Warehouses that store goods on pallets in low racks need pallets moved between the dock, the floor and the first rack levels through the whole shift. The work is repetitive and hard to staff. They need a driverless, laser-guided pallet stacker that drives itself, picks up a pallet, sets it on a rack beam and returns to its charger without help. People walk in the same aisles.

It works indoors on dry, level concrete at 5 to 40 °C. The pallets are 1,000 to 1,200 mm wide and 1,200 mm long, with no bottom boards across the entry. The site's chargers push out two contacts, one above the other, with a reach of 150 mm.

The maker is a steel fabrication and machine shop. Its lathe takes work up to 1 m long, and two people assemble each truck.

| Target or limit | Value |
|---|---|
| Payload | 1,400 kg at a load centre of 600 mm |
| Top of forks, raised | at least 2,600 mm |
| Top of forks, lowered | at most 100 mm |
| Clear width between a pallet's outer blocks | 710 mm |
| Length, with forks | at most 2,450 mm |
| Width | at most 1,100 mm |
| Height when travelling | at most 2,550 mm |
| Mass without load | at most 1,200 kg |
| Travel speed, laden | at least 1.3 m/s |
| Lifting speed, laden | at least 0.1 m/s |
| Work on one charge | 8 h at a mean draw of 600 W, 24 V |
| Charger contacts above the floor | 126 and 206 mm, 100 A |
| Safety | ISO 3691-4 |
| Yearly volume | 100 |
| Direct cost per truck | at most €32,000 |
| Special moulds and forming tools | at most €25,000 in all |

**Design reasoning**

**What the load asks**

The payload weighs 1,400 × 9.81 = 13.7 kN. At 600 mm it puts 8.2 kN m on the fork faces, or 4.1 kN m on each fork. The laden truck weighs about 2,460 kg.

**Carrying 1,400 kg on a light, narrow truck**

1. *Legs under the forks.* A counterbalanced truck has its front wheels about 0.2 m behind the fork face. Within 2,450 mm of length its own centre of gravity can lie about 0.6 m behind those wheels. It then needs 1,400 × 0.8 / 0.6 = 1,870 kg just to balance, against 1,200 allowed. Legs outside a 1,200 mm pallet make the truck over 1,400 mm wide, against 1,100. So two legs run under the load, and the hollow forks drop over them.

2. *Width under the pallet.* The forks measure 680 mm across, which leaves 15 mm to each outer block. Each leg is a 100 × 60 bar with 10 mm of room inside its fork and 11 mm outside.

3. *Rollers.* The bogie pivots stand 805 mm beyond the fork face, so the load centre lies 205 mm inside them. The payload puts 1,400 × 1,285 / 1,490 = 1,207 kg on four rollers. With the truck's share I estimate 380 kg each, against 550 rated. Each leg then carries 7.5 kN at its pivot. At the mast screw holes this gives at most 6.6 kN m / 50,400 mm³ = 131 MPa in S355.

4. *Forks.* A solid fork can't nest over a leg. Each fork is a 6 mm channel, 60 mm deep, with two 15 mm spines beside the leg. At the heel the spines are 64 mm deep. Alone they bear 4.29 kN m / 20,480 mm³ = 210 MPa, and the channel helps. They pass the moment into the carriage cheeks. I estimate 170 to 200 MPa in the cheek's knee, still to be tested.

**Reaching 2.6 m, yet travelling below 2,550 mm**

5. *Two mast stages.* A single-stage mast would stand about 0.5 m above the raised forks, near 3.1 m, against 2,550 mm allowed for travel. An inner frame rises 1,420 mm, and two chains double that at the forks. Their top travels from 90 to 2,930 mm.

6. *One cylinder in the middle.* No driver has to see through the mast, so one cylinder replaces a pair. With an estimated 128 kg of carriage and 140 kg of inner mast, it pushes (2 × 1,528 + 140) × 9.81 = 31.4 kN. On a 50 mm plunger that is 160 bar, or about 168 with friction. A 40 mm plunger would need 249 bar before friction. Taken as a plain pinned 50 mm rod over the full 3.24 m, the plunger buckles at about 60 kN. The relief valve's 190 bar gives 37 kN. In fact the anchor bracket steadies the cylinder 1.65 m below the raised yoke, and over that length the rod takes about 230 kN.

7. *Chains and rollers.* Each chain pulls 7.5 kN against 49 kN breaking load. The carriage's mast rollers stand 440 mm apart. Each bears 13.7 × 0.673 / 0.88 = 10.5 kN from the payload, against 45 kN static rating.

8. *A plunger longer than the lathe.* It is 1,663 mm long, so I buy ground, chromed rod. The shop saws it, taps its foot and grinds a 1.3 mm lead-in there. The gland goes on from that end over a loading sleeve.

**Driving and steering**

9. *One steered drive wheel.* Two fixed drive wheels would need two motors, gearboxes and inverters. One 230 mm wheel that turns 90° each way needs one set and a small servo, which serves the cost limit. Two sprung castors steady the corners. Without their help the wheel bears about 940 kg, against 1,000 rated. These weights are estimates and braking adds to them, so the peak load has to be worked out before release.

10. *Traction.* 4.8 N m × 24 × 0.91 gives 105 N m, or 912 N at the tyre. Rolling at 2% takes 483 N. The 16 N m brake puts 422 N m on a gearbox good for 500.

11. *Steering.* Scrubbing the standing tyre takes about 0.6 × 9,200 N × 0.075 / 4 = 104 N m. The servo's reducer gives 40 N m, and the 19:95 gears raise it to 180 N m at 90% efficiency. A slewing bearing of 135 kN static rating carries the unit.

**Energy, guidance and people**

12. *Battery.* 25.6 V × 210 Ah is 5.4 kWh, against 4.8 for the shift. Lithium iron phosphate takes top-up charges and weighs 90 kg. It stands across the truck in a bay 250 mm deep and slides out sideways on acetal runners.

13. *Charging.* Two copper strips, 200 × 40 mm, allow for error in docking. A contactor keeps the plus strip dead until the truck has docked.

14. *Sensing.* The navigation scanner sits on the fixed outer mast, so lifting doesn't move it. Two corner scanners and a contact edge guard travel body first. Six eyes in the fork tips watch the way into a pallet.

**Shells on a small tool budget**

15. An injection tool for the large front cover would alone exceed €25,000. Cover and console are vacuum formed in 3 mm ABS over raised tools, which asks for draft and rounded corners. The small sensor-head shell is moulded in an aluminium tool.

**How the pieces are made**

- Chassis, ties, carriage and forks: laser-cut plate and sawn bar, welded. Legs, mast, and the plates that carry the load in carriage and forks are S355, most of the rest S235.
- Mast rails: sawn channel. Holes that must line up between mast and chassis are drilled in jigs after welding.
- Gland, collar, sheaves, axles and motor flange: turned. Gears: hobbed.
- Drive plate: bearing recess and servo pilot milled in one set-up, which fixes the gears' centre distance.
- Control shelf and power panel for the electronics: aluminium plate; the panel is also the heat sink.
- Bought: motors, wheel gearbox, brake, bearings, rollers, castors, chains, power pack, battery, controllers and sensors.

**Cables and hose**

- Motor leads hang in a slack loop over the steering axis.
- The fork cable runs over a pulley beside the chains, so its length stays constant. A spring with 20 mm of travel each way keeps it taut.
- The lift hose bends at 100 mm to its middle. Its inside radius is 91.5 mm, and 90 is allowed.

**Assembly and service**

1. Weld, drill in the jigs and coat.
2. Fit bogies, castors and charging plate. Stack the drive unit on its gearbox and lower it onto its bearers.
3. Build the mast lying flat, with cylinder, carriage and chains.
4. Hoist it onto the legs, as its 270 kg and more are too much for two people, shim it plumb with 1 to 7 mm at four pads, and bolt it.
5. Fit power pack, hose, power panel, harness, bumper, scanners, head, screen and console.
6. Slide in the battery and fit the control shelf.
7. Bleed the cylinder, prove the stop circuit, then close door and lid and slide on the cover.

Four screws release the cover forward for service. Console and battery stay in place.

**Check against the brief**

| Target | Verdict |
|---|---|
| Payload | to be tested; the bending stresses above stay below the yield of S355, but the mast rollers press on their tracks with an estimated 590 MPa; wear there, and fatigue at the welds and the legs' screw holes, must be worked out first |
| Forks raised, lowered | met: 2,930 mm against 2,600, and 90 against 100 |
| Pallet opening | met in size: 680 in 710 mm; whether the truck steers within the 15 mm on each side is to be tested |
| Length, width | met: 2,190 mm against 2,450, and 1,000 against 1,100 |
| Travelling height | met: 2,297 of 2,550 mm, over the scanner visor |
| Mass | met: 1,060 of 1,200 kg, estimated |
| Travel speed | met: 125 rpm × π × 0.23 m = 1.5 m/s against 1.3, body first with forks low |
| Lifting speed | to be tested: 6.5 l/min gives 0.11 m/s, but the pack holds that flow only to 173 bar; losses in hose and valves, on top of the 168, have to be worked out |
| 8 h at 600 W | to be tested: 5.4 kWh gives just under 9 h from a new battery drained in full, which leaves little for ageing; below 89% of its capacity it misses the shift and must be replaced |
| Charger | met in place: strips centred at 126 and 206 mm, 96 mm behind the bumper's front, against a reach of 150; their heating at 100 A is to be tested |
| ISO 3691-4 | missed forks first, as nothing detects people across the load's width; the rest to be tested, with the contact edge at a docking speed of 0.1 m/s, which isn't set yet |
| Volume | 100 a year suits laser cutting, welding and vacuum forming; the hours two people need per truck are still to be worked out |
| Cost and tools | not costed, which must be done before release, scanners behind included; single drive, single cylinder and formed shells serve them |
| 5 to 40 °C | not shown: heat under the cover at 40 °C and battery capacity at 5 °C need tests |

**Trade-offs**

- From 0.3 m/s the laden truck needs about 60 mm to stop, and the contact edge is only 35 deep. The scanners must stop it first. Where docking shortens their fields, the safety controller still allows 0.3 m/s. It must be set to 0.1 m/s, which takes at most a third of the way, 60 / 3 = 20 mm; a test must show that the edge yields that far after it switches.
- No safety scanner looks behind, so forks-first travel is held to 0.3 m/s. Safety scanners must also cover the load's full width behind; where they see past a lowered pallet has to be worked out, and they add cost.
- Laden at full height it tips at an estimated 6.5°, or 4° without the castors' help. With raised forks it only creeps. A tilt test, laden at full height, must prove that enough; ending the lift at 2,600 mm would lower the load by 330 mm.
- It can't enter pallets 800 mm wide.

**Not yet fit for shared aisles**

The scanners behind aren't in the model that follows. No truck is released without them and passed tests of tilt and contact edge.

design.py (build123d, millimetres) builds the pieces and their assembly, and ends with product, the parts list, where each made piece names the folder of its shop programs. Its other words: bodies: what moves as one, the first standing still; joins: how the copies of a body hold; joints: a tree, each at 0 in the pose drawn; stops: copies that meet at the end of a range; couples: gears, screws, belts and cables; rolls: how it runs on the floor; springs: their two ends; cables: drawn only; order: each copy with the way it comes from, and how far; show: about six seconds of the product at work; along: threaded on before the wire is fixed; carries: the load of its use; yearly: how many are made in a year; spec: the ratings, loads, sizes and flows of such a product; drives: what moves each axis; tools: tool points with their payload; unit: two parts of one bought reducer or screw. Part 1 of 5:

FILE: design.py
"""Driverless laser-guided pallet stacker, 1400 kg, forks raised to a rack beam. The white body is the front (+x)."""
import functools
import math

from build123d import *


# ---- Travel
STROKE = 1420  # of the cylinder; the forks go twice as far
RAISED = 925
LIFTED = 2 * RAISED
STEER_RANGE = 90  # set in the controller; the steel stops stand 4 degrees further

# ---- Cut edges that a hand meets are chamfered before welding, or the piece is tumbled; the chamfers aren't drawn
EDGE_BREAK = 0.3

# ---- Chassis
BODY_HALF, BODY_TOP, UNDERSIDE = 402, 1020, 30
SIDE_T, WALL_T = 8, 10
INSIDE = BODY_HALF - SIDE_T
BAY_BACK, SIDE_FRONT = -300, 10
BULKHEAD = -40  # rear face
FIREWALL = BULKHEAD + WALL_T
BEAM_HALF = 58
FLOOR_TOP, FLOOR_T = 130, 8  # battery floor
BAY_MID = (BAY_BACK + WALL_T + BULKHEAD) / 2
SKIRT_FRONT, SKIRT_TOP, SKIRT_CORNER = 318, 262, 100
HATCH = (-285, -45, FLOOR_TOP, 690)  # battery opening in the left side
DOOR = (-297, -35, 110, 715)
HINGE_X, HINGE_ZS, HINGE_H, HINGE_D, HINGE_PIN = -32, (270, 610), 100, 12, 6
DOOR_T = 3
DOOR_HOLES = [(-270, z) for z in (119, 703)]
VENTS = [(-190, 500 + 18 * k) for k in range(6)]
SIDE_STOPS = {-1: (-90, 950), 1: (-232, 950)}  # stop buttons, right and left
BUTTON_HOLE = 22.5  # IEC 60947-5-1, 22 mm
BUTTON_SEAT, BUTTON_WALL = 36, 4  # a spot face inside each side plate leaves the wall that a stop button clamps
SPARE_HOLE = (-190, 920)  # in the right side, plugged
LID_T, LID_SCREW_Y = 3, 384
SHELF_Z, SHELF_T, SHELF_HALF, SHELF_SCREW_Y = 716, 8, 370, 360  # control shelf
LEDGE_MID, LEDGE_LENGTH, LEDGE_PITCH = -174, 222, 160
LEDGE_XS = [LEDGE_MID + s * LEDGE_PITCH / 2 for s in (-1, 1)]
HANDLE_PITCH = 110
HOSE_D, HOSE_BEND = 17, 100  # hose EN 857 2SC DN10, whose least inside radius is 90
HOSE_Z, HOSE_Y, HOSE_X = 100, -180, FIREWALL + HOSE_BEND
POWER_WINDOW, MAST_WINDOW, POST_WINDOW = (165, 660), (285, 840), (325, 984)  # cable ways

# ---- Legs and load rollers
LEG_Y, LEG_W, LEG_H, LEG_TOP = 273, 100, 60, 78
LEG_END, LEG_TIP = -1250, -1495
LEG_MID = LEG_TOP - LEG_H / 2
NOSE_T, NOSE_TAPER, NOSE_TAPER_LENGTH = 10, 15, 85
PIVOT_X, PIVOT_Z, PIVOT_D = -1355, 45, 20
PIVOT_LOCK, PIVOT_GROOVE = (PIVOT_X, (LEG_W - NOSE_T) / 2), (18, 5.4)  # set screw M5, and the groove that it stands in
ROLLER_D, ROLLER_W, ROLLER_PITCH = 80, 60, 108
ROLLER_BORE, ROLLER_SLEEVE = 20, ROLLER_W + 2  # bearings 6204
LINK_T, LINK_HOLE, LINK_H, LINK_BUSH = 8, 16, 40, (23, 10)
SLIP = 0.04  # play of pins in reamed holes
CROSSBAR_W = 100

# ---- Casters and drive unit
CASTER_X, CASTER_Y, CASTER_TOP, CASTER_D, CASTER_TRAIL = 110, 290, 160, 100, 32
CASTER_HOLES = [(x, y) for x in (-35, 35) for y in (-42, 42)]
CASTER_SHELF_T, BEARER_Y, BEARER_T = 12, 230, 20
STEER_X = 135
WHEEL_D, WHEEL_W, WHEEL_CIRCLE = 230, 75, 80
AXLE_Z = WHEEL_D / 2
LAYSHAFT_Y, SPUR_RATIO, BEVEL_RATIO = 80, 4, 6
GEARBOX_TOP, GEARBOX_PILOT = 280, 80
MODULE, RING_TEETH, PINION_TEETH, BACKLASH = 3, 95, 19, 0.2
GEAR_W, GEAR_HUB, PINION_W = 30, 5, 34
PINION_Y = MODULE * (RING_TEETH + PINION_TEETH) / 2
PINION_Z = GEARBOX_TOP - (PINION_W - GEAR_W) / 2
SHAFT_D, KEY_W, KEY_L, KEY_RISE = 20, 6, 25, 2.8  # DIN 6885
SLEW_BORE, SLEW_OD, SLEW_W, SLEW_PITCH, SLEW_INNER, SLEW_OUTER, SLEW_N, SLEW_SINK = 115, 240, 28, 178, 139, 217, 12, 9  # size RU178
SLEW_Z = GEARBOX_TOP + GEAR_W + GEAR_HUB
SLEW_TOP, SLEW_SEAT_D, SLEW_SEAT = SLEW_Z + SLEW_W, SLEW_OD + 0.05, 3  # a recess in the drive plate centres the outer ring
PLATE_Z, PLATE_T, PLATE_HALF = SLEW_TOP - SLEW_SEAT, 20, 252
PLATE_XS = (15, 65, 205, 255)
STOP_R, STOP_ANGLE, DOWEL_D, DOWEL_L, DOWEL_HOLE, DOWEL_SINK = 129, 100, 12, 45, 11.97, 20
CLOCK_PIN, CLOCK_D, CLOCK_H, CLOCK_HOLE = (-SLEW_INNER / 2, 0), 8, 8, 8.2  # sets the ring gear to the wheel within 0.1 degrees; the pilot centres it
FLANGE_D, FLANGE_H, FLANGE_SINK, MOTOR_PILOT, MOTOR_CIRCLE = 200, 40, 28, 95, 178
MOTOR_Z, MOTOR_D, MOTOR_L, MOTOR_FOOT = SLEW_TOP + FLANGE_H, 150, 200, 12
BRAKE_D, BRAKE_CIRCLE, BRAKE_SLEEVE = 128, 112, 10
BRAKE_PLATE, BRAKE_DISC, BRAKE_ARMATURE, BRAKE_GAP, BRAKE_MAGNET = 9, 9, 7, 0.2, 32.2  # from the motor upward; the disc runs between two steel faces
ARMATURE_Z = BRAKE_PLATE + BRAKE_DISC
MAGNET_Z = ARMATURE_Z + BRAKE_ARMATURE + BRAKE_GAP
BRAKE_L = MAGNET_Z + BRAKE_MAGNET
ENCODER_CIRCLE = 70
SERVO_PILOT, SERVO_CIRCLE, SERVO_FOOT = 60, 100, 10

# ---- Mast; heights on the inner mast are those of the closed mast
RAIL_W, RAIL_H, RAIL_T = 120, 52, 12
OUTER_X, OUTER_Y, OUTER_TOP = -392, 312, 2075
INNER_X, INNER_Y, INNER_FOOT, INNER_TOP = -422, 255, 85, 2105
FOOT_T, FOOT_XS, FOOT_SCREW_Y = 15, (-500, -470), 280
OUTER_FOOT = LEG_TOP + FOOT_T
TIE_X, TIE_T = OUTER_X + RAIL_W / 2, 12
TIE_FACE = TIE_X + TIE_T
LOWER_TIE, MIDDLE_TIE, ANCHOR_TIE, TOP_TIE = (320, 440), (900, 1060), (1600, 1715), (1965, OUTER_TOP)
PAD_Y, PAD_W, PAD_H, PAD_ZS, PAD_PITCH = 340, 50, 100, (380, 960), 50  # outside the rails and above the lowered heel plate, so a driver reaches the screws of the closed mast
SHIM_T, TIE_HOLE = 4, 20  # each pad is shimmed by 1 to 7 until the mast stands plumb on its feet, and its screws float by 2 in the ties
BRACKET_SLOT = (26, 14.5)  # the anchor bracket is screwed on where the cylinder's collar brings it, 7 up or down
ARCH = 125  # room for the hose under the inner tie
INNER_TIE_X, INNER_TIE_T, INNER_TIE_TOP = INNER_X + RAIL_W / 2, 10, 160
DECK_T, CROSSHEAD_H = 15, 95
MAST_ROLLER_D, MAST_ROLLER_W, MAST_ROLLER_EDGE, STUB_D, STUB_SHOULDER, STUB_SPIGOT = 95.6, 30, 3, 35, 6, 24
SIDE_PAD_D, SIDE_PAD_T, SIDE_PAD_STEM, SIDE_PAD_SINK = 24, 2.5, 14, 14
SIDE_PAD_SET, PAD_SCREW = 2, (12, 25)  # a screw in the stub axle sets each pad out by 0 to 6
INNER_ROLLER_ZS, CARRIAGE_ROLLER_ZS = (150, 590), (140, 580)  # 440 apart: at the rated load a roller bears 11 kN, and its track 590 MPa
GUARD_HALF, GUARD_T, GUARD = 255, 4, (1030, 1995)
BOLT_WAY, CABLE_WAY = (170, 46), 26  # openings for the bracket's screws and the fork cable
GUARD_HOLES = [(y, z) for y in (-235, 235) for z in (1045, 1660, 1980)]
SWITCH_ZS, SWITCH_XS, SWITCH_FACE = (205, 1420), (-425, -395), -514
TOP_SWITCH_X, TOP_SWITCH_REACH = OUTER_X - 35, 7.5  # it senses the side of the upper mast roller, 1.5 away; the laden mast widens that gap
WIRE_X, WIRE_Y = -509, -362  # draw wire

# ---- Cylinder, sheaves and chains
PLUNGER_D, TUBE_D, TUBE_BORE = 50, 76, 66
TUBE_FOOT, TUBE_TOP, GLAND_Z = 215, 1640, 1730
TUBE_SOCKET, NECK_D, WELD_BEVEL = 20, 88, 5
SEAL_LEAD, LEAD_ANGLE = 3, 20  # lead-in for the O-ring, ISO 3601-2
ROD_LEAD = 1.3  # ground, as the rod is too long for lathe and mill; the seals go on from this end, over a loading sleeve and with the U-cup's lips trailing
FOOT_SPIGOT, PORT_D, PORT_PITCH, PORT_DEPTH, PORT_FACE, PORT_X = 15, 16.66, 1.337, 15, 28, 35  # port G3/8
COLLAR_D, COLLAR_H, GLAND_CIRCLE, GLAND_H, GLAND_SPIGOT = 108, GLAND_Z - TUBE_TOP + TUBE_SOCKET, 89, 17, 40
CAP_H, CAP_FLANGE, CAP_PILOT = 18, 10, 3
BLEED_Z, BLEED_DEPTH, BLEED_HOLE = 4.2, 9, 2  # bleed screw M5 in the gland
PISTON_H, PISTON_RECESS = 40, 8
PISTON_Z = TUBE_FOOT + FOOT_SPIGOT
SHEAVE_Z, SHEAVE_Y, CHAIN_R, CHAIN_H = 1960, 92, 55, 15
YOKE_W, YOKE_FOOT, YOKE_SOCKET, YOKE_PITCH = 80, 1895, 30, 44
PLUNGER_FOOT = PISTON_Z + PISTON_H - PISTON_RECESS
PLUNGER_L = YOKE_FOOT + YOKE_SOCKET - PLUNGER_FOOT
PIN_D, PIN_HALF, BEARING_D, BEARING_W = 40, 118, 80, 30.2  # bearing 3208
FORK_CABLE_D, FORK_CABLE_Z = 7, 1620  # a cable for energy chains, bent at 7.9 diameters; it passes the anchor tie 40 above the inner tie's travel
PULLEY_W, PULLEY_R, PULLEY_GROOVE = 19, 63, FORK_CABLE_D + 1
PULLEY_Y = PIN_HALF + 10
BRACKET_Z, BRACKET_T, BRACKET_YS = 1650, 25, (-65, -25, 25, 65)
KEEPER_D, KEEPER_HALF, KEEPER_X, KEEPER_RISE = 12, 140, 22, 68  # two bars, 3 above the chains' backs, keep chains and fork cable on their wheels
CHAIN_PITCH, CHAIN_LINKS = 15.875, 125  # leaf chain BL534, ISO 4347
SLACK_X, SLACK_H, SLACK_PITCH, SLACK_ROLLER = 80, 70, 22, 140  # slack-chain switches on the anchor bracket

# ---- Carriage; heights are those of the lowered forks
FORK_FACE, FORK_L, FORK_W, FORK_H, FORK_T, FORK_TOP, FORK_BEND = -550, 1200, 200, 60, 6, 90, 10
FORK_SPAN = 680  # for open-bottomed pallets of 1000 and wider: EN 13698-2 leaves 710 between the outer blocks
FORK_Y = (FORK_SPAN - FORK_W) / 2
TIP_L, TIP_W, TIP_T = 150, 150, 4
FORK_END = FORK_FACE - FORK_L + TIP_L
HEEL_T, HEEL_HALF, HEEL_TOP = 25, 400, 265
HEEL_FRONT, HEEL_FOOT, SPINE_TOP = FORK_FACE + HEEL_T, 20, FORK_TOP - FORK_T
HEEL_REST = LEG_TOP + 1  # when the chains bed in, the heel plate lands on the legs, and the forks stay clear of the load rollers
SPINE_T, SHANK_W, KNEE_R = 15, 40, 30  # the knee's radius carries the fork's moment into the cheek, and clears the crossbar
CHEEK_Y, CHEEK_T, CHEEK_TOP = 198, 20, 500
EAR_HALF, EAR_TOP = 42, CARRIAGE_ROLLER_ZS[1] + 45  # an ear of each cheek carries the upper roller, between the rails
SPINE_YS = (CHEEK_Y - CHEEK_T - SPINE_T / 2, CHEEK_Y + SPINE_T / 2)  # one on each face of a cheek
JUNCTION, JUNCTION_Z = (60, 50, 30), 150
PALLET_SWITCHES = [(y, 150) for y in (-130, 130)]
EYE_X, EYE_Y, EYE_ANGLE, RANGER = -122, 40, 12, (-75, 18)  # in each tip one eye looks straight on and two outward: at their range of 250 they span the fork
LENS_Z, EYE_SLOT = -14, (116, 14)
SLEEVE_D, SLEEVE_HOLE, SLEEVE_BORE, SLEEVE_TRAVEL, SLEEVE_FLANGE = 16, 16.5, 9, 20, (28, 18)  # the fork cable's tensioner slides in the anchor bar
SPRING_WIRE, SPRING_D, SPRING_COILS, SPRING_FREE, SPRING_L = 1.6, 24, 10, 110, 65  # it pulls the cable with 23 N, and with 13 to 33 over its travel
CABLE_GLAND = (16, 1.5)  # M16 x 1.5, EN 60423

# ---- White cover and black console
SKIN_T, SKIN_BACK = 3, -90
COVER_TAB, COVER_FOOT, COVER_TOP, TAB_FOOT = -30, 250, 1037, 990
COVER_HALF, COVER_DRAFT, TOP_SLOPE, COVER_EDGE, COVER_CORNER = 409, 3, 5, 24, 105
COVER_ROWS = [(200, 331), (380, 328), (560, 322), (740, 311), (920, 286), (1100, 205)]  # height, front
TOP = Plane((0, 0, COVER_TOP)).rotated((0, TOP_SLOPE, 0))
NOTCH = Plane((305, 0, 795), x_dir=(0, 1, 0), z_dir=(1, 0, 1))  # both are trimmed square to this plane
NOTCH_HALF = [(207, 0), (290, 125), (290, 365), (334, 365), (334, 450)]
CONSOLE_HALF = [(206, 1.5), (288.5, 125.5), (288.5, 430)]
TRIM_R, BLEND = 8, 9
FLUTE_Z, FLUTE_X, FLUTE_R, FLUTE_HALF = 292, 381, 55, 268  # the flute across the foot: its axis lies ahead of the face
SCOOP = Plane((299, 0, 745), x_dir=(0, 1, 0), z_dir=(1, 0, 0)).rotated((0, -7, 0))  # floor of the scoop under the console, which runs out downward
SCOOP_HALF, SCOOP_FLANK, SCOOP_BLEND = [(60, -260), (125, 0)], 18, 40
COVER_VENTS, COVER_VENT_D = [(70 * (k - 2.5), 775) for k in range(6)], 8  # warm air also leaves under the console's rear edge
DASH = Plane((244, 0, 965), x_dir=(0, 1, 0), z_dir=(1, 0, 0)).rotated((0, -12, 0))
DASH_STOP, DASH_KEY, DASH_GAUGE = (-105, 16), (-125, -32), (90, 16)
DASH_BUTTONS = [(-40 + 50 * k, -30) for k in range(4)]
PAD_RISE = 16
ARM_Y, ARM_T, ARM_SEATS = 230, 10, [(88, PAD_RISE), (180, 0)]
BLOCK_X, BLOCK_ZS, BLOCK_T, BLOCK_HOLE = -14, (350, 900), 20, 7  # four screws, from outside through the side plates, hold the cover; it draws off forward

# ---- Bumper, charging plate and corner scanners
BUMPER_BACK, BUMPER_FRONT, BUMPER_HALF, BUMPER_CORNER, BUMPER_TOP = -260, 405, 465, 110, 74
BUMPER_T, BAND_T, BAND_H, EDGE_DEEP, EDGE_H = 6, 5, 40, 35, 50
LUG_T, LUG_PITCH, LUG_HOLE_Z = 8, 90, 18
LUGS = [(-175, BODY_HALF), (115, INSIDE)]
CHARGER_W, CHARGER_H, CHARGER_T, CHARGER_Z, CHARGER_SINK = 300, 160, 24, 166, 8
CHARGER_HOLES = [(y, z) for y in (-132, 132) for z in (-62, 62)]
STRIP_L, STRIP_W, STRIP_T, STRIP_R, STRIP_SINK, STRIP_CONE, STRIP_ZS, STRIP_YS = 200, 40, 8, 8, 6, 18, (-40, 40), (-70, 70)
STUD_BUSH, STUD_WASHER, CABLE_LUG_T, CABLE_LUG_L = 12, 2, 3, 34  # on the studs M8 behind the strips
DOCK_EYE = (-182, 215)
SCANNER_X, SCANNER_Y, SCANNER_TOP, SCANNER_PITCH, SCANNER_T = 355, 390, 240, 36, 5
SCANNER_HALF, SCANNER_CORNER = 30, 12  # case and bracket stay inside the bumper's band
BRACKET_HOLES, SCANNER_CABLE, SHEET_T, SHEET_R = [(226, 208), (278, 208)], (252, 208), 4, 5

# ---- Screen
FRAME_X, FRAME_HALF, FRAME_TOP, FRAME_BAR = -3, 330, 1535, 1113
POST_D, POST_W, POST_T, POST_R, BASE_T = 50, 40, 4, 6, 6
FRAME_FOOT = BODY_TOP + BASE_T
BASE_HOLES = [(x, y) for x in (-44, 44) for y in (-260, 260)]
SCREEN_W, SCREEN_H, SCREEN_Z = 476, 268, 1324
BEZEL_X, BEZEL_T, BACK_T = 12, 2, 2
BEZEL_HOLES = [(y, z) for y in (-277, 277) for z in (-125, 125)]
BACK_ZS = (1160, 1480)
LAMP_Z, AERIAL_Z = 1397, 1262

# ---- Sensor head
HEAD_BACK, HEAD_FRONT, HEAD_HALF, HEAD_FOOT, HEAD_TOP, HEAD_T = -345, -95, 110, 2050, 2225, 3
HEAD_CREST, HEAD_DROP, HEAD_NOTCH = -272, 40, (-304, 2080)
HEAD_DRAFT = 1
HEAD_FLOOR = 2056  # top of the base plate
HEAD_SCREW, HEAD_LUG = (-288, 2066), 20
HEAD_CABLE, SPACER_H = (-245, 78), 40
HEAD_BOLTS = [(y, 2020) for y in (-50, 50)]
NAV_X, NAV_Z, NAV_D, NAV_H, NAV_PITCH = -188, 2180, 96, 112, 88
STAND = (-268, -128)
CAMERA_Z, CAMERA_EAR = 2155, (22, 2140)
VISOR_X, VISOR_T, VISOR_HOLES = -242, 2, [(-254, y) for y in (-14, 14)]
VISOR_WINDOW = (-16, 16, 2237, 2283)

# ---- Power pack, battery and controls
PACK_Y, PACK_Z, PACK_FOOT = -285, 660, 6
PACK_HOLES = [(y, z) for y in (-82, 82) for z in (-45, 45)]
PACK_MOTOR_X, PACK_TOP, PACK_FLANGE = 78, 220, 38
PACK_MOTOR_HOLES = [(PACK_MOTOR_X + x, y) for x in (-52, 52) for y in (-52, 52)]
TANK = (8, 268, -70, 70, -275, -55)  # of 6 l of oil the plunger takes 2.8, and over 90 mm stay in the tank
TANK_SPIGOT, TANK_BOSS, TANK_SCREW_Z, FILLER = 110, 60, -42, (243, -38)
BATTERY = (230, 700, 480)
BATTERY_HOLES, BATTERY_FLANGE = [(x, 368) for x in (-80, 80)], 6  # screwed down at the door; the far end slides under a cleat
RUNNER_W, RUNNER_T, RUNNER_L, RUNNER_X, RUNNER_Y = 30, 6, 700, 80, -15  # the battery slides on these
RUNNER_HOLES, RUNNER_CONE = [(0, y) for y in (-300, 0, 300)], 12.2  # the heads lie 0.5 under the face
CONNECTOR, CONNECTOR_H, CONNECTOR_HOLES = (-115, 245), 33, [(-22, 0), (22, 0)]  # battery connector, under the control shelf
PANEL_T = 8
PANEL_OUTLINE = [(-185, 745), (235, 745), (235, 420), (350, 420), (350, 965), (-185, 965)]
PANEL_HOLES = [(-173, 757), (-173, 953), (338, 953), (338, 432), (247, 700)]
UNIT_FOOT = 5
# name: (middle, size of the case), on the panel (y, z) and on the shelf (x, y); two ears stand out of each case's first size
ON_PANEL = {"Traction inverter": ((90, 855), (140, 190, 70)), "Pump controller": ((-90, 855), (120, 190, 70)), "Steering drive": ((292, 520), (70, 140, 45)),
            "Main contactor": ((268, 915), (60, 55, 70)), "Charge contactor": ((268, 835), (60, 55, 70)), "Fuse block": ((292, 650), (84, 60, 40)),
            "Steering fuse": ((295, 755), (60, 30, 30))}
ON_SHELF = {"Navigation computer": ((LEDGE_MID, -262), (150, 170, 62)), "DC converter": ((LEDGE_MID, -115), (140, 90, 45)), "Safety controller": ((LEDGE_MID, 150), (110, 90, 100)),
            "Network switch": ((LEDGE_MID, 240), (110, 45, 80)), "Radio": ((LEDGE_MID, 305), (110, 50, 30))}
BOARD_L, BOARD_W, BOARD_R, BOARD_T, BOARD_Y, STANDOFF_H = 140, 110, 3, 1.6, 15, 10
BOARD_HOLES = [(x, y) for x in (-65, 65) for y in (-50, 50)]
PLUG_ROW, PLUG_PITCH, PLUG_H = 45, 15, 7
PLUG_NAMES = (["supply", "height encoder", "right lamp", "spare", "pressure", "docking eye", "computer", "battery"],
              ["fork", "right chain", "left chain", "top switch", "left lamp", "charge contactor", "drives", "console"])
BOARD_PLUGS = {name: (PLUG_PITCH * (k - (len(row) - 1) / 2), s * PLUG_ROW) for s, row in zip((-1, 1), PLUG_NAMES) for k, name in enumerate(row)}

# ---- Rubber-lined cable holes: length, width, and the wall's thickness
GROMMETS = {"Post grommet": (24, 24, POST_T), "Head grommet": (24, 24, SHEET_T), "Skirt grommet": (16, 16, SIDE_T + SCANNER_T), "Tie grommet": (16, 16, TIE_T), "Window edge trim": (110, 60, WALL_T),
            "Slot edge trim": (80, 30, WALL_T), "Hose grommet": (32, 32, WALL_T)}

# ---- Fasteners
PITCH = {3: 0.5, 4: 0.7, 5: 0.8, 6: 1, 8: 1.25, 10: 1.5, 12: 1.75, 16: 2}
CLEAR = {3: 3.4, 4: 4.5, 5: 5.5, 6: 6.6, 8: 9, 10: 11, 12: 13.5, 16: 17.5}
CAP_HEAD = {3: 5.5, 4: 7, 5: 8.5, 6: 10, 8: 13, 10: 16, 12: 18, 16: 24}
BUTTON_HEAD = {4: 7.6, 5: 9.5, 6: 10.5, 8: 14}
SOCKET = {3: 2.5, 4: 3, 5: 4, 6: 5, 8: 6, 10: 8, 12: 10, 16: 14}
NUT, WASHER_T = {8: (13, 6.8), 16: (24, 14.8)}, 1.6
WASHER = {12: (13, 24, 2.5), 16: (17, 30, 3)}  # ISO 7089
CUT = Mode.SUBTRACT
UP, DOWN, AHEAD, ASTERN, LEFT, RIGHT = (0, 0, 1), (0, 0, -1), (1, 0, 0), (-1, 0, 0), (0, 1, 0), (0, -1, 0)
SIDES = (-1, 1)


# ---- Features that many pieces share; each acts on the sketch or part that is being built
def span(x0, x1, y0, y1, r=0, mode=Mode.ADD):
    with Locations(((x0 + x1) / 2, (y0 + y1) / 2)):
        RectangleRounded(abs(x1 - x0), abs(y1 - y0), r, mode=mode) if r else Rectangle(abs(x1 - x0), abs(y1 - y0), mode=mode)


def shape(points, mode=Mode.ADD):
    turning = sum(a[0] * b[1] - a[1] * b[0] for a, b in zip(points, points[1:] + points[:1]))
    return Polygon(*(points if turning > 0 else points[::-1]), align=None, mode=mode)


def holes(d, points):
    with Locations(*points):
        Circle(d / 2, mode=CUT)


def block(x0, x1, y0, y1, z0, z1, mode=Mode.ADD):
    with Locations(((x0 + x1) / 2, (y0 + y1) / 2, (z0 + z1) / 2)):
        Box(abs(x1 - x0), abs(y1 - y0), abs(z1 - z0), mode=mode)


def rod(d, z0, z1, at=((0, 0),), mode=Mode.ADD):
    with Locations(*[(x, y, (z0 + z1) / 2) for x, y in at]):
        Cylinder(d / 2, abs(z1 - z0), mode=mode)


def drilled(d, depth):
    """A blind hole that ends in the point of a 118 degree drill."""
    point = d / 2 / math.tan(math.radians(59))
    rod(d, -depth, 1, mode=CUT)
    with Locations((0, 0, -depth - point / 2)):
        Cone(0, d / 2, point, mode=CUT)


def tapped(d, depth, pitch=None):
    """A blind thread, drilled three pitches deeper."""
    pitch = pitch or PITCH[d]
    drilled(round((d - pitch) * 10) / 10, depth + 3 * pitch)
    rod(d, -depth, 1, mode=CUT)


def turned(profile, mode=Mode.ADD):
    """Revolves (radius, height) points about z."""
    with BuildSketch(Plane.XZ) as section:
        shape(profile)
    revolve(section.sketch, Axis.Z, mode=mode)


def folded(path, t, r):
    """Section of a bent sheet whose middle runs through the points of path."""
    with BuildSketch() as section:
        with BuildLine() as middle:
            FilletPolyline(*path, radius=r + t / 2)
        trace(middle.line, t)
    return section.sketch


def mirrored(half):
    return half + [(-u, v) for u, v in half[::-1]]


def circle(d, n, start=0):
    return [(d / 2 * math.cos(math.radians(start + 360 * k / n)), d / 2 * math.sin(math.radians(start + 360 * k / n))) for k in range(n)]


def moved(points, u, v):
    return [(a + u, b + v) for a, b in points]


def facing(point, way, x_dir=None):
    return Plane(point, x_dir=x_dir, z_dir=way).location


def across(x, y=0, z=0):
    """Stands a piece sketched in (y, z) across the truck; it grows forward from x."""
    return facing((x, y, z), AHEAD, LEFT)


def along(y, x=0, z=0):
    """Stands a piece sketched in (x, z) along the truck; it grows to the right from y."""
    return facing((x, y, z), RIGHT, AHEAD)


def ears(size):
    """Screw holes in the ears of a bought control unit."""
    return [(s * (size[0] / 2 + 8), t * (size[1] / 2 - 12)) for s in SIDES for t in SIDES] if size[1] > 100 else [(s * (size[0] / 2 + 8), 0) for s in SIDES]


# ---- Chassis
def make_leg():
    with BuildPart() as leg:
        block(LEG_END, BULKHEAD, -LEG_W / 2, LEG_W / 2, -LEG_H / 2, LEG_H / 2)
        with Locations(*[(x, 0, LEG_H / 2) for x in FOOT_XS]):
            with Locations((0, FOOT_SCREW_Y - LEG_Y, 0)):
                rod(16, -LEG_H, 0, mode=CUT)  # mast foot, M16
    return leg.part


def make_leg_nose():
    with BuildPart() as nose:
        with BuildSketch(Plane.XY.offset(-LEG_H / 2)):
            for w, mode in ((LEG_W, Mode.ADD), (LEG_W - 2 * NOSE_T, CUT)):
                span(LEG_TIP + LEG_W / 2, LEG_END, -w / 2, w / 2, mode=mode)
                with Locations((LEG_TIP + LEG_W / 2, 0)):
                    Circle(w / 2, mode=mode)
        extrude(amount=LEG_H)
        with BuildSketch(Plane.XZ):
            rise = NOSE_TAPER_LENGTH * math.tan(math.radians(NOSE_TAPER))
            shape([(LEG_TIP, -LEG_H / 2), (LEG_TIP + NOSE_TAPER_LENGTH, -LEG_H / 2), (LEG_TIP, rise - LEG_H / 2)])
            with Locations((PIVOT_X, PIVOT_Z - LEG_MID)):
                Circle(PIVOT_D / 2)
        extrude(amount=LEG_W, both=True, mode=CUT)
        rod(5, PIVOT_Z - LEG_MID, LEG_H / 2, [PIVOT_LOCK], CUT)
    return nose.part


def make_crossbar():  # carries the cylinder
    with BuildPart() as bar:
        Box(CROSSBAR_W, 2 * LEG_Y - LEG_W, LEG_H)
        with Locations((0, 0, LEG_H / 2)):
            drilled(25, 14)
    return bar.part


COVER_HOLES = [(BLOCK_X, z) for z in BLOCK_ZS]
PAD_HOLES = [(s * PAD_Y, z + t * PAD_PITCH / 2) for s in SIDES for z in PAD_ZS for t in SIDES]


def make_rear_wall():
    with BuildPart() as wall:
        with BuildSketch():
            span(-INSIDE, INSIDE, UNDERSIDE, BODY_TOP)
            for s in SIDES:
                span(s * (LEG_Y - LEG_W / 2 - 0.5), s * (LEG_Y + LEG_W / 2 + 0.5), 0, LEG_TOP, mode=CUT)
            holes(16, PAD_HOLES)  # tapped in line with the mast pads
            holes(GROMMETS["Hose grommet"][0], [(0, HOSE_Z)])
            with Locations(*mirrored([MAST_WINDOW])):
                SlotOverall(*GROMMETS["Window edge trim"][:2], rotation=90, mode=CUT)
        extrude(amount=WALL_T)
    return wall.part


def make_bulkhead():
    with BuildPart() as wall:
        with BuildSketch():
            span(-INSIDE, INSIDE, UNDERSIDE, BODY_TOP - WALL_T)
            span(-190, 190, 970, BODY_TOP + 20, r=10, mode=CUT)  # signal cables
            with Locations(POWER_WINDOW):
                SlotOverall(*GROMMETS["Window edge trim"][:2], mode=CUT)
            with Locations(*mirrored([POST_WINDOW])):
                SlotOverall(*GROMMETS["Slot edge trim"][:2], mode=CUT)
            holes(GROMMETS["Hose grommet"][0], [(HOSE_Y, HOSE_Z)])
            holes(8, moved(PACK_HOLES, PACK_Y, PACK_Z))
            holes(6, PANEL_HOLES)
        extrude(amount=WALL_T)
    return wall.part


def lug_holes(x):
    return [(x + s * LUG_PITCH / 2, BUMPER_TOP + LUG_HOLE_Z) for s in SIDES]


def side_plate(side):
    with BuildPart() as plate:
        with BuildSketch():
            span(BAY_BACK, SIDE_FRONT, UNDERSIDE, BODY_TOP, r=5)
            holes(BUTTON_HOLE, [SIDE_STOPS[side]])
            holes(BLOCK_HOLE, COVER_HOLES)
            holes(8, lug_holes(LUGS[0][0]))
            if side > 0:
                span(*HATCH, r=4, mode=CUT)
                holes(6, DOOR_HOLES)
            else:
                holes(BUTTON_HOLE, [SPARE_HOLE])
        extrude(amount=SIDE_T)
        rod(BUTTON_SEAT, *((BUTTON_WALL, SIDE_T) if side > 0 else (0, SIDE_T - BUTTON_WALL)), [SIDE_STOPS[side]], CUT)
    return plate.part


def make_right_side():
    return side_plate(-1)


def make_left_side():
    return side_plate(1)


def make_battery_floor():
    with BuildPart() as floor:
        with BuildSketch():
            Rectangle(BULKHEAD - BAY_BACK - WALL_T, 2 * INSIDE)
            holes(8, BATTERY_HOLES)
            holes(5, [hole for s in SIDES for hole in moved(RUNNER_HOLES, s * RUNNER_X, RUNNER_Y)])
        extrude(amount=FLOOR_T)
    return floor.part


def make_battery_runner():
    with BuildPart() as runner:
        with BuildSketch():
            Rectangle(RUNNER_W, RUNNER_L)
        extrude(amount=RUNNER_T)
        with Locations(*[(x, y, RUNNER_T) for x, y in RUNNER_HOLES]):
            CounterSinkHole(CLEAR[5] / 2, RUNNER_CONE / 2, counter_sink_angle=90)
    return runner.part


def make_battery_cleat():
    with BuildPart() as cleat:
        with BuildSketch() as outline:
            span(-100, 100, -INSIDE, 30 - INSIDE)
            chamfer(outline.vertices().group_by(Axis.Y)[-1], 10)
        extrude(amount=WALL_T)
    return cleat.part


def make_top_beam():
    with BuildPart() as beam:
        with BuildSketch():
            Rectangle(2 * BEAM_HALF, 2 * INSIDE)
            holes(8, BASE_HOLES)
            holes(26, [(FRAME_X, s * (FRAME_HALF - POST_W / 2)) for s in SIDES])  # cables up the posts
        extrude(amount=WALL_T)
    return beam.part


def make_skirt():
    with BuildPart() as skirt:
        y, x = INSIDE - SIDE_T / 2, SKIRT_FRONT - SIDE_T / 2
        section = folded([(FIREWALL, -y), (x, -y), (x, y), (FIREWALL, y)], SIDE_T, SKIRT_CORNER - SIDE_T)
        extrude(Pos(0, 0, UNDERSIDE) * section, SKIRT_TOP - UNDERSIDE, dir=UP)
        with BuildSketch(Plane.YZ.offset(SKIRT_FRONT)):
            for d, points in ((6, moved(CHARGER_HOLES, 0, CHARGER_Z)), (26, [(y, CHARGER_Z + z) for y in STRIP_YS for z in STRIP_ZS]), (12, [DOCK_EYE]),
                              (6, mirrored(BRACKET_HOLES)), (GROMMETS["Skirt grommet"][0], mirrored([SCANNER_CABLE]))):
                with Locations(*points):
                    Circle(d / 2)
        extrude(amount=-SIDE_T, mode=CUT)
        with BuildSketch(Plane.XZ):
            with Locations(*lug_holes(LUGS[1][0])):
                Circle(8 / 2)
        extrude(amount=INSIDE, both=True, mode=CUT)
    return skirt.part


def make_caster_shelf():
    with BuildPart() as shelf:
        with BuildSketch():
            span(FIREWALL, SKIRT_FRONT - SKIRT_CORNER, BEARER_Y - 25, INSIDE - SIDE_T)
            holes(10, moved(CASTER_HOLES, CASTER_X, CASTER_Y))
        extrude(amount=CASTER_SHELF_T)
    return shelf.part


def make_drive_bearer():
    with BuildPart() as bearer:
        with BuildSketch():
            span(FIREWALL, SKIRT_FRONT - SIDE_T, CASTER_TOP + CASTER_SHELF_T, PLATE_Z)
            span(20, 260, 215, 285, r=30, mode=CUT)
        extrude(amount=BEARER_T)
        with Locations(*[facing((x, PLATE_Z, BEARER_T / 2), LEFT) for x in PLATE_XS]):
            tapped(12, 24)
    return bearer.part


def make_mast_pad():
    with BuildPart() as pad:
        with BuildSketch():
            Rectangle(PAD_W, PAD_H)
            holes(16, [(0, s * PAD_PITCH / 2) for s in SIDES])
        extrude(amount=BAY_BACK - TIE_FACE - SHIM_T)
    return pad.part


def make_mast_shim():  # slides in from the side, with the screws slack
    with BuildPart() as shim:
        with BuildSketch():
            RectangleRounded(PAD_W, PAD_H, 3)
            with Locations(*[(-PAD_W / 2, s * PAD_PITCH / 2) for s in SIDES]):
                SlotCenterToCenter(PAD_W, CLEAR[16], mode=CUT)
        extrude(amount=SHIM_T)
    return shim.part


def ledge(screw_y):
    with BuildPart() as bar:
        with BuildSketch():
            span(-LEDGE_LENGTH / 2, LEDGE_LENGTH / 2, screw_y - 11, INSIDE)
            holes(6, [(s * LEDGE_PITCH / 2, screw_y) for s in SIDES])
        extrude(amount=WALL_T)
    return bar.part


def make_shelf_ledge():
    return ledge(SHELF_SCREW_Y)


def make_lid_ledge():
    return ledge(LID_SCREW_Y)


def seat(x, rise):
    """A point (x, z) under the console's sloping top."""
    point = TOP.from_local_coords((x, 0, rise - SKIN_T))
    return point.X, point.Z


def make_console_arm():
    (rear, high), (front, low) = ARM_SEATS
    with BuildPart() as arm:
        with BuildSketch():
            shape([(FIREWALL, 970), (120, 970), seat(front + 14, low - 26), seat(front + 14, low), seat(front - 14, low), seat(rear + 24, -4), seat(rear + 12, high), seat(rear - 12, high),
                   (BEAM_HALF + 10, BODY_TOP - WALL_T), (FIREWALL, BODY_TOP - WALL_T)])
        extrude(amount=ARM_T)
        with Locations(*[facing((*seat(x, rise), ARM_T / 2), (TOP.z_dir.X, TOP.z_dir.Z, 0)) for x, rise in ARM_SEATS]):
            tapped(5, 11)
    return arm.part


def make_battery_door():
    with BuildPart() as door:
        with BuildSketch():
            span(*DOOR, r=8)
            holes(CLEAR[6], DOOR_HOLES)
            with Locations(*VENTS):
                SlotOverall(130, 6, mode=CUT)
        extrude(amount=DOOR_T)
    return door.part


LID_HOLES = [(x, s * LID_SCREW_Y) for x in LEDGE_XS for s in SIDES]
HANDLE_HOLES = [(LEDGE_MID, s * HANDLE_PITCH / 2) for s in SIDES]


def make_bay_lid():
    with BuildPart() as lid:
        with BuildSketch():
            span(BAY_BACK, -BEAM_HALF - 2, -BODY_HALF, BODY_HALF, r=6)
            holes(CLEAR[6], LID_HOLES + HANDLE_HOLES)
        extrude(amount=LID_T)
    return lid.part


SHELF_HOLES = [(x, s * SHELF_SCREW_Y) for x in LEDGE_XS for s in SIDES]


def unit_holes(units):
    return [hole for middle, size in units.values() for hole in moved(ears(size), *middle)]


def make_control_shelf():
    with BuildPart() as shelf:
        with BuildSketch():
            span(LEDGE_MID - LEDGE_LENGTH / 2, LEDGE_MID + LEDGE_LENGTH / 2, -SHELF_HALF, SHELF_HALF, r=6)
            holes(CLEAR[6], SHELF_HOLES)
            holes(5, unit_holes(ON_SHELF) + moved(CONNECTOR_HOLES, *CONNECTOR))
            holes(3, moved(BOARD_HOLES, LEDGE_MID, BOARD_Y))
            span(-105, -40, -62, -46, r=6, mode=CUT)  # supply of the controls
        extrude(amount=SHELF_T)
    return shelf.part


def make_power_panel():  # also the controllers' heat sink
    with BuildPart() as panel:
        with BuildSketch() as plate:
            shape(PANEL_OUTLINE)
            fillet(plate.vertices(), 6)
            holes(CLEAR[6], PANEL_HOLES)
            holes(5, unit_holes(ON_PANEL))
        extrude(amount=PANEL_T)
    return panel.part


def make_io_board():
    with BuildPart() as board:
        with BuildSketch():
            RectangleRounded(BOARD_L, BOARD_W, BOARD_R)
            holes(3.2, BOARD_HOLES)
        extrude(amount=BOARD_T)
    return board.part


# ---- Load roller bogies
AXLE_HALF = ROLLER_SLEEVE / 2 + 0.15
AXLE_END = AXLE_HALF + LINK_T
AXLE_TIP = (LINK_HOLE - SLIP) / 2
AXLE_HALF_PROFILE = [(0, AXLE_END), (AXLE_TIP - 0.5, AXLE_END), (AXLE_TIP, AXLE_END - 0.5), (AXLE_TIP, AXLE_HALF), (ROLLER_BORE / 2 - 0.5, AXLE_HALF), (ROLLER_BORE / 2, AXLE_HALF - 0.5)]
ROLLER_AXLE = AXLE_HALF_PROFILE + [(r, -z) for r, z in AXLE_HALF_PROFILE[::-1]]
PIVOT_R, GROOVE_R = (PIVOT_D - SLIP) / 2, PIVOT_GROOVE[0] / 2
GROOVE_ENDS = [s * PIVOT_GROOVE[1] / 2 - PIVOT_LOCK[1] for s in SIDES]
BOGIE_PIVOT = [(0, LEG_W / 2), (PIVOT_R - 1, LEG_W / 2), (PIVOT_R, LEG_W / 2 - 1), (PIVOT_R, GROOVE_ENDS[1]), (GROOVE_R, GROOVE_ENDS[1]), (GROOVE_R, GROOVE_ENDS[0]), (PIVOT_R, GROOVE_ENDS[0]),
               (PIVOT_R, 0.5 - LEG_W / 2), (PIVOT_R - 0.5, -LEG_W / 2), (0, -LEG_W / 2)]
LINK_BORE, LINK_LOCKS = LINK_BUSH[0], [facing((s * ROLLER_PITCH / 2, 0, LINK_T / 2), LEFT) for s in SIDES]


def make_bogie_link():
    with BuildPart() as link:
        with BuildSketch():
            SlotCenterToCenter(ROLLER_PITCH + 6, LINK_H)
            with Locations((0, PIVOT_Z - ROLLER_D / 2)):
                Circle(24)
            holes(LINK_BORE, [(0, PIVOT_Z - ROLLER_D / 2)])
            holes(LINK_HOLE, [(s * ROLLER_PITCH / 2, 0) for s in SIDES])
        extrude(amount=LINK_T)
        with Locations(*LINK_LOCKS):  # set screws M5 hold the axles
            rod(5, 0, LINK_H / 2, mode=CUT)
    return link.part


def make_roller_axle():
    with BuildPart() as axle:
        turned(ROLLER_AXLE)
    return axle.part


def make_bogie_pivot():
    with BuildPart() as pivot:
        turned(BOGIE_PIVOT)
    return pivot.part


# ---- Drive unit
PLATE_HOLES = [(x - STEER_X, s * BEARER_Y) for x in PLATE_XS for s in SIDES]
STOP_HOLES = [circle(2 * STOP_R, 1, s * STOP_ANGLE)[0] for s in SIDES]
SLEW_OUTER_HOLES, SLEW_INNER_HOLES = circle(SLEW_OUTER, SLEW_N, 180 / SLEW_N), circle(SLEW_INNER, SLEW_N, 180 / SLEW_N)
MOTOR_HOLES, SERVO_HOLES = circle(MOTOR_CIRCLE, 4, 45), circle(SERVO_CIRCLE, 4, 45)
SLEW_SPIGOT, SLEW_SHOULDER = SLEW_BORE / 2 - 0.03, SLEW_PITCH / 2 - 7


def make_drive_plate():
    with BuildPart() as plate:
        with BuildSketch():
            RectangleRounded(310, 2 * PLATE_HALF, 15)
            holes(SLEW_PITCH + 12, [(0, 0)])
            holes(SERVO_PILOT, [(0, PINION_Y)])
            holes(36, [(HOSE_X - STEER_X, HOSE_Y)])
            holes(CLEAR[12], PLATE_HOLES)
            holes(8, SLEW_OUTER_HOLES)
            holes(10, STOP_HOLES)
            holes(12, [(STOP_R, 0)])  # home switch, M12 x 1
            holes(6, moved(SERVO_HOLES, 0, PINION_Y))
        extrude(amount=PLATE_T)
        turned([(0, 0), (SLEW_SEAT_D / 2 + 0.5, 0), (SLEW_SEAT_D / 2, 0.5), (SLEW_SEAT_D / 2, SLEW_SEAT), (0, SLEW_SEAT)], CUT)
    return plate.part


def gear_outline(teeth):
    """Involute teeth of 20 degrees, the first one along +x."""
    pitch, pressure = MODULE * teeth / 2, math.radians(20)
    base, tip, root = pitch * math.cos(pressure), pitch + MODULE, pitch - 1.25 * MODULE
    involute = lambda angle: math.tan(angle) - angle
    half = lambda r: (math.pi * MODULE / 2 - BACKLASH) / (2 * pitch) + involute(pressure) - involute(math.acos(min(base / r, 1)))
    at = lambda r, angle: (r * math.cos(angle), r * math.sin(angle))
    low = max(base, root)
    radii = [low + (tip - low) * k / 4 for k in range(5)]
    step = 2 * math.pi / teeth
    with BuildLine() as tooth:
        for s in SIDES:
            Spline(*[at(r, s * half(r)) for r in radii])
            if low > root:
                Line(at(root, s * half(low)), at(low, s * half(low)))
        ThreePointArc(at(tip, -half(tip)), at(tip, 0), at(tip, half(tip)))
        ThreePointArc(at(root, half(low)), at(root, step / 2), at(root, step - half(low)))
    return Face(Wire([edge.rotate(Axis.Z, 360 * k / teeth) for k in range(teeth) for edge in tooth.edges()]))


RING_R, PINION_R, RING_HUB = MODULE * (RING_TEETH + 2) / 2, MODULE * (PINION_TEETH + 2) / 2, GEAR_W + GEAR_HUB
RING_BORE = GEARBOX_PILOT / 2
RING_BLANK = [(RING_BORE + 1, 0), (RING_R, 0), (RING_R, GEAR_W), (SLEW_SHOULDER, GEAR_W), (SLEW_SHOULDER, RING_HUB), (SLEW_SPIGOT, RING_HUB), (SLEW_SPIGOT, RING_HUB + 7), (SLEW_SPIGOT - 1, RING_HUB + 8),
              (RING_BORE, RING_HUB + 8), (RING_BORE, 1)]
PINION_BLANK = [(SHAFT_D / 2 + 0.5, 0), (PINION_R, 0), (PINION_R, PINION_W), (SHAFT_D / 2 + 0.5, PINION_W), (SHAFT_D / 2, PINION_W - 0.5), (SHAFT_D / 2, 0.5)]
MOTOR_FLANGE = [(30, -8), (SLEW_SPIGOT - 1, -8), (SLEW_SPIGOT, -7), (SLEW_SPIGOT, 0), (SLEW_SHOULDER, 0), (SLEW_SHOULDER, FLANGE_H - 15), (FLANGE_D / 2, FLANGE_H - 15), (FLANGE_D / 2, FLANGE_H - 1),
                (FLANGE_D / 2 - 1, FLANGE_H), (MOTOR_PILOT / 2 + 1, FLANGE_H), (MOTOR_PILOT / 2, FLANGE_H - 1), (MOTOR_PILOT / 2, FLANGE_H - 6), (30, FLANGE_H - 6)]


def make_ring_gear():
    with BuildPart() as gear:
        extrude(gear_outline(RING_TEETH), GEAR_W, dir=UP)
        turned([(min(r, RING_R - 20), z) for r, z in RING_BLANK])
        turned([(0, 0), (RING_BORE + 1, 0), (RING_BORE, 1), (RING_BORE, GEAR_W), (0, GEAR_W)], CUT)
        rod(CLEAR[8], 0, RING_HUB, SLEW_INNER_HOLES, CUT)
        with Locations((STOP_R, 0, GEAR_W)):  # stop pin, reamed
            drilled(DOWEL_D - 0.3, DOWEL_SINK + 0.5)
            rod(DOWEL_HOLE, -DOWEL_SINK, 0, mode=CUT)
        with Locations(facing((*CLOCK_PIN, 0), DOWN)):  # the gearbox's pin
            drilled(CLOCK_HOLE, CLOCK_H + 2)
    return gear.part


def make_steering_pinion():
    with BuildPart() as pinion:
        extrude(gear_outline(PINION_TEETH), PINION_W, dir=UP)
        turned([(0, 0), PINION_BLANK[0], *PINION_BLANK[:2:-1], (0, PINION_W)], CUT)
        block(0, SHAFT_D / 2 + KEY_RISE, -KEY_W / 2, KEY_W / 2, 0, PINION_W, CUT)
    return pinion.part


def make_motor_flange():
    with BuildPart() as flange:
        turned(MOTOR_FLANGE)
        with Locations(*[(x, y, FLANGE_H) for x, y in SLEW_INNER_HOLES]):
            CounterBoreHole(CLEAR[8] / 2, 15 / 2, FLANGE_SINK)
        rod(8, FLANGE_H - 15, FLANGE_H, MOTOR_HOLES, CUT)
    return flange.part


# ---- Mast
def rail_section():
    with BuildSketch() as section:
        span(-RAIL_W / 2, RAIL_W / 2, 0, RAIL_H)
        span(RAIL_T - RAIL_W / 2, RAIL_W / 2 - RAIL_T, RAIL_T, RAIL_H, mode=CUT)
    return section.sketch


def rail(length, side, drillings):
    """A mast channel that opens to +y; the left one is turned half round. drillings: (diameter, forward, height) in the web."""
    with BuildPart() as channel:
        extrude(rail_section(), length, dir=UP)
        for d, x, z in drillings:
            with Locations(facing((-side * x, 0, z), RIGHT)):
                rod(d, -RAIL_T, 0, mode=CUT)
    return channel.part


def outer_rail(side, switch_zs, more=()):
    return rail(OUTER_TOP - OUTER_FOOT, side, [(5, x - OUTER_X, z - OUTER_FOOT) for x in SWITCH_XS for z in switch_zs] + list(more))


TOP_SWITCH_Z = INNER_ROLLER_ZS[1] + STROKE


def make_right_outer_rail():
    return outer_rail(-1, SWITCH_ZS[:1])

def make_left_outer_rail():
    return outer_rail(1, SWITCH_ZS, [(12, TOP_SWITCH_X - OUTER_X, TOP_SWITCH_Z - OUTER_FOOT)])


def inner_rail(side):
    return rail(INNER_TOP - INNER_FOOT, side, [(STUB_SPIGOT + 0.2, OUTER_X - INNER_X, z - INNER_FOOT) for z in INNER_ROLLER_ZS])


def make_right_inner_rail():
    return inner_rail(-1)


def make_left_inner_rail():
    return inner_rail(1)


def make_mast_foot():
    with BuildPart() as foot:
        with BuildSketch():
            span(FOOT_XS[0] - 21, TIE_X, OUTER_Y - RAIL_H - 1, LEG_Y + LEG_W / 2, r=4)
            holes(CLEAR[16], [(x, FOOT_SCREW_Y) for x in FOOT_XS])
        extrude(amount=FOOT_T)
    return foot.part


def make_foot_gusset():
    with BuildPart() as gusset:
        with BuildSketch():
            shape([(0, 0), (0, 105), (-25, 105), (-42, 88), (-42, 0)])
        extrude(amount=TIE_T)
    return gusset.part


def tie(heights, drillings, half=OUTER_Y - 8, slots=()):
    with BuildPart() as bar:
        with BuildSketch():
            span(-half, half, 0, heights[1] - heights[0], r=5)
            for d, points in drillings:
                holes(d, [(y, z - heights[0]) for y, z in points if heights[0] < z < heights[1]])
            for y, z in slots:
                with Locations((y, z - heights[0])):
                    SlotOverall(*BRACKET_SLOT, rotation=90, mode=CUT)
        extrude(amount=TIE_T)
    return bar.part


BRACKET_BOLTS, CABLE_HOLE = [(y, BRACKET_Z + BRACKET_T / 2) for y in BRACKET_YS], (PULLEY_Y, FORK_CABLE_Z)


def make_lower_tie():
    return tie(LOWER_TIE, [(TIE_HOLE, PAD_HOLES)], PAD_Y + PAD_W / 2)


def make_middle_tie():
    return tie(MIDDLE_TIE, [(TIE_HOLE, PAD_HOLES), (6, GUARD_HOLES)], PAD_Y + PAD_W / 2)


def make_anchor_tie():
    return tie(ANCHOR_TIE, [(6, GUARD_HOLES), (GROMMETS["Tie grommet"][0], [CABLE_HOLE])], slots=BRACKET_BOLTS)


def make_top_tie():
    return tie(TOP_TIE, [(8, HEAD_BOLTS), (6, GUARD_HOLES)])


def make_mast_guard():
    with BuildPart() as guard:
        with BuildSketch():
            span(-GUARD_HALF, GUARD_HALF, *GUARD, r=10)
            holes(8, GUARD_HOLES)  # wide, as the pane grows with warmth
            holes(CABLE_WAY, [CABLE_HOLE])
            with Locations((0, BRACKET_Z + BRACKET_T / 2)):
                RectangleRounded(*BOLT_WAY, 12, mode=CUT)
        extrude(amount=GUARD_T)
    return guard.part


def make_inner_tie():
    with BuildPart() as bar:
        with BuildSketch():
            span(8 - INNER_Y, INNER_Y - 8, INNER_FOOT, INNER_TIE_TOP)
            span(-40, 40, 0, ARCH, r=20, mode=CUT)
        extrude(amount=INNER_TIE_T)
    return bar.part


def make_crosshead():
    with BuildPart() as plate:
        with BuildSketch():
            span(-INNER_Y, INNER_Y, DECK_T - CROSSHEAD_H, DECK_T, r=4)
        extrude(amount=INNER_TIE_T)
    return plate.part


YOKE_HOLES = [(0, s * YOKE_PITCH / 2) for s in SIDES]


def make_crosshead_deck():
    with BuildPart() as deck:
        with BuildSketch():
            span(25 - RAIL_W / 2, RAIL_W / 2, -INNER_Y, INNER_Y)
            holes(CLEAR[12], YOKE_HOLES)
        extrude(amount=DECK_T)
    return deck.part


STUB_R, STUB_CLIP = STUB_D / 2, STUB_SHOULDER + MAST_ROLLER_W
STUB_END, STUB_SINK = STUB_CLIP + 4, 10
STUB_AXLE = [(0, -STUB_SINK), (STUB_SPIGOT / 2 - 1, -STUB_SINK), (STUB_SPIGOT / 2, 1 - STUB_SINK), (STUB_SPIGOT / 2, 0), (24, 0), (24, STUB_SHOULDER), (STUB_R, STUB_SHOULDER), (STUB_R, STUB_CLIP),
             (16.5, STUB_CLIP), (16.5, STUB_CLIP + 1.6), (STUB_R, STUB_CLIP + 1.6), (STUB_R, STUB_CLIP + 3.5), (STUB_R - 0.5, STUB_END), (0, STUB_END)]  # groove DIN 471
STEM_R = SIDE_PAD_STEM / 2 - 0.05
SIDE_PAD = [(0, -SIDE_PAD_SINK), (STEM_R - 0.5, -SIDE_PAD_SINK), (STEM_R, 0.5 - SIDE_PAD_SINK), (STEM_R, 0), (SIDE_PAD_D / 2, 0), (SIDE_PAD_D / 2, SIDE_PAD_T - 0.8), (SIDE_PAD_D / 2 - 0.8, SIDE_PAD_T), (0, SIDE_PAD_T)]


def make_stub_axle():
    with BuildPart() as stub:
        turned(STUB_AXLE)
        with Locations((0, 0, STUB_END)):
            drilled(SIDE_PAD_STEM, SIDE_PAD_SINK)
        with Locations(facing((0, 0, -STUB_SINK), DOWN)):
            drilled(SIDE_PAD_STEM, STUB_SINK)
        rod(PAD_SCREW[0], -STUB_SINK, STUB_END, mode=CUT)
    return stub.part


def make_side_pad():  # takes side thrust on the rail's greased web, set to 0.5 away, which also keeps it in its stub axle
    with BuildPart() as pad:
        turned(SIDE_PAD)
    return pad.part


ANCHOR_HOLES, STEADY_R = [(CHAIN_R, s * SHEAVE_Y) for s in SIDES], 60
SLACK_HOLES = [(0, s * SLACK_PITCH / 2) for s in SIDES]


def make_anchor_bracket():
    """Holds the fixed ends of the chains, whose pull it passes to the shoulder of the collar, and steadies the cylinder."""
    with BuildPart() as bracket:
        with BuildSketch():
            span(25, TIE_X - INNER_X, -148, 148, r=6)
            span(0, 30, -STEADY_R, STEADY_R)
            Circle(STEADY_R)
            holes(NECK_D + 0.6, [(0, 0)])
            holes(CLEAR[5], [hole for s in SIDES for hole in moved(SLACK_HOLES, SLACK_X, s * SHEAVE_Y)])
            holes(CLEAR[16], ANCHOR_HOLES)
            holes(CABLE_GLAND[0], [(CHAIN_R, PULLEY_Y)])
        extrude(amount=BRACKET_T)
        with Locations(*[facing((TIE_X - INNER_X, y, BRACKET_T / 2), AHEAD) for y in BRACKET_YS]):
            tapped(12, 24)
        with Locations(facing((0, 0, BRACKET_T / 2), ASTERN)):
            rod(8, 0, STEADY_R, mode=CUT)
    return bracket.part


# ---- Lift cylinder, single acting
FOOT_H, BORE_R = TUBE_FOOT - LEG_TOP, TUBE_BORE / 2
CYLINDER_FOOT = [(0, -12), (11.3, -12), (12.3, -11), (12.3, 0), (TUBE_D / 2 - 1, 0), (TUBE_D / 2, 1), (TUBE_D / 2, FOOT_H - WELD_BEVEL), (BORE_R + 0.8, FOOT_H), (BORE_R - 0.1, FOOT_H), (BORE_R - 0.1, FOOT_H + FOOT_SPIGOT - 1),
                 (BORE_R - 1.1, FOOT_H + FOOT_SPIGOT), (0, FOOT_H + FOOT_SPIGOT)]
LEAD_SLOPE, NECK_H = math.tan(math.radians(LEAD_ANGLE)), BRACKET_Z + BRACKET_T - GLAND_Z + COLLAR_H
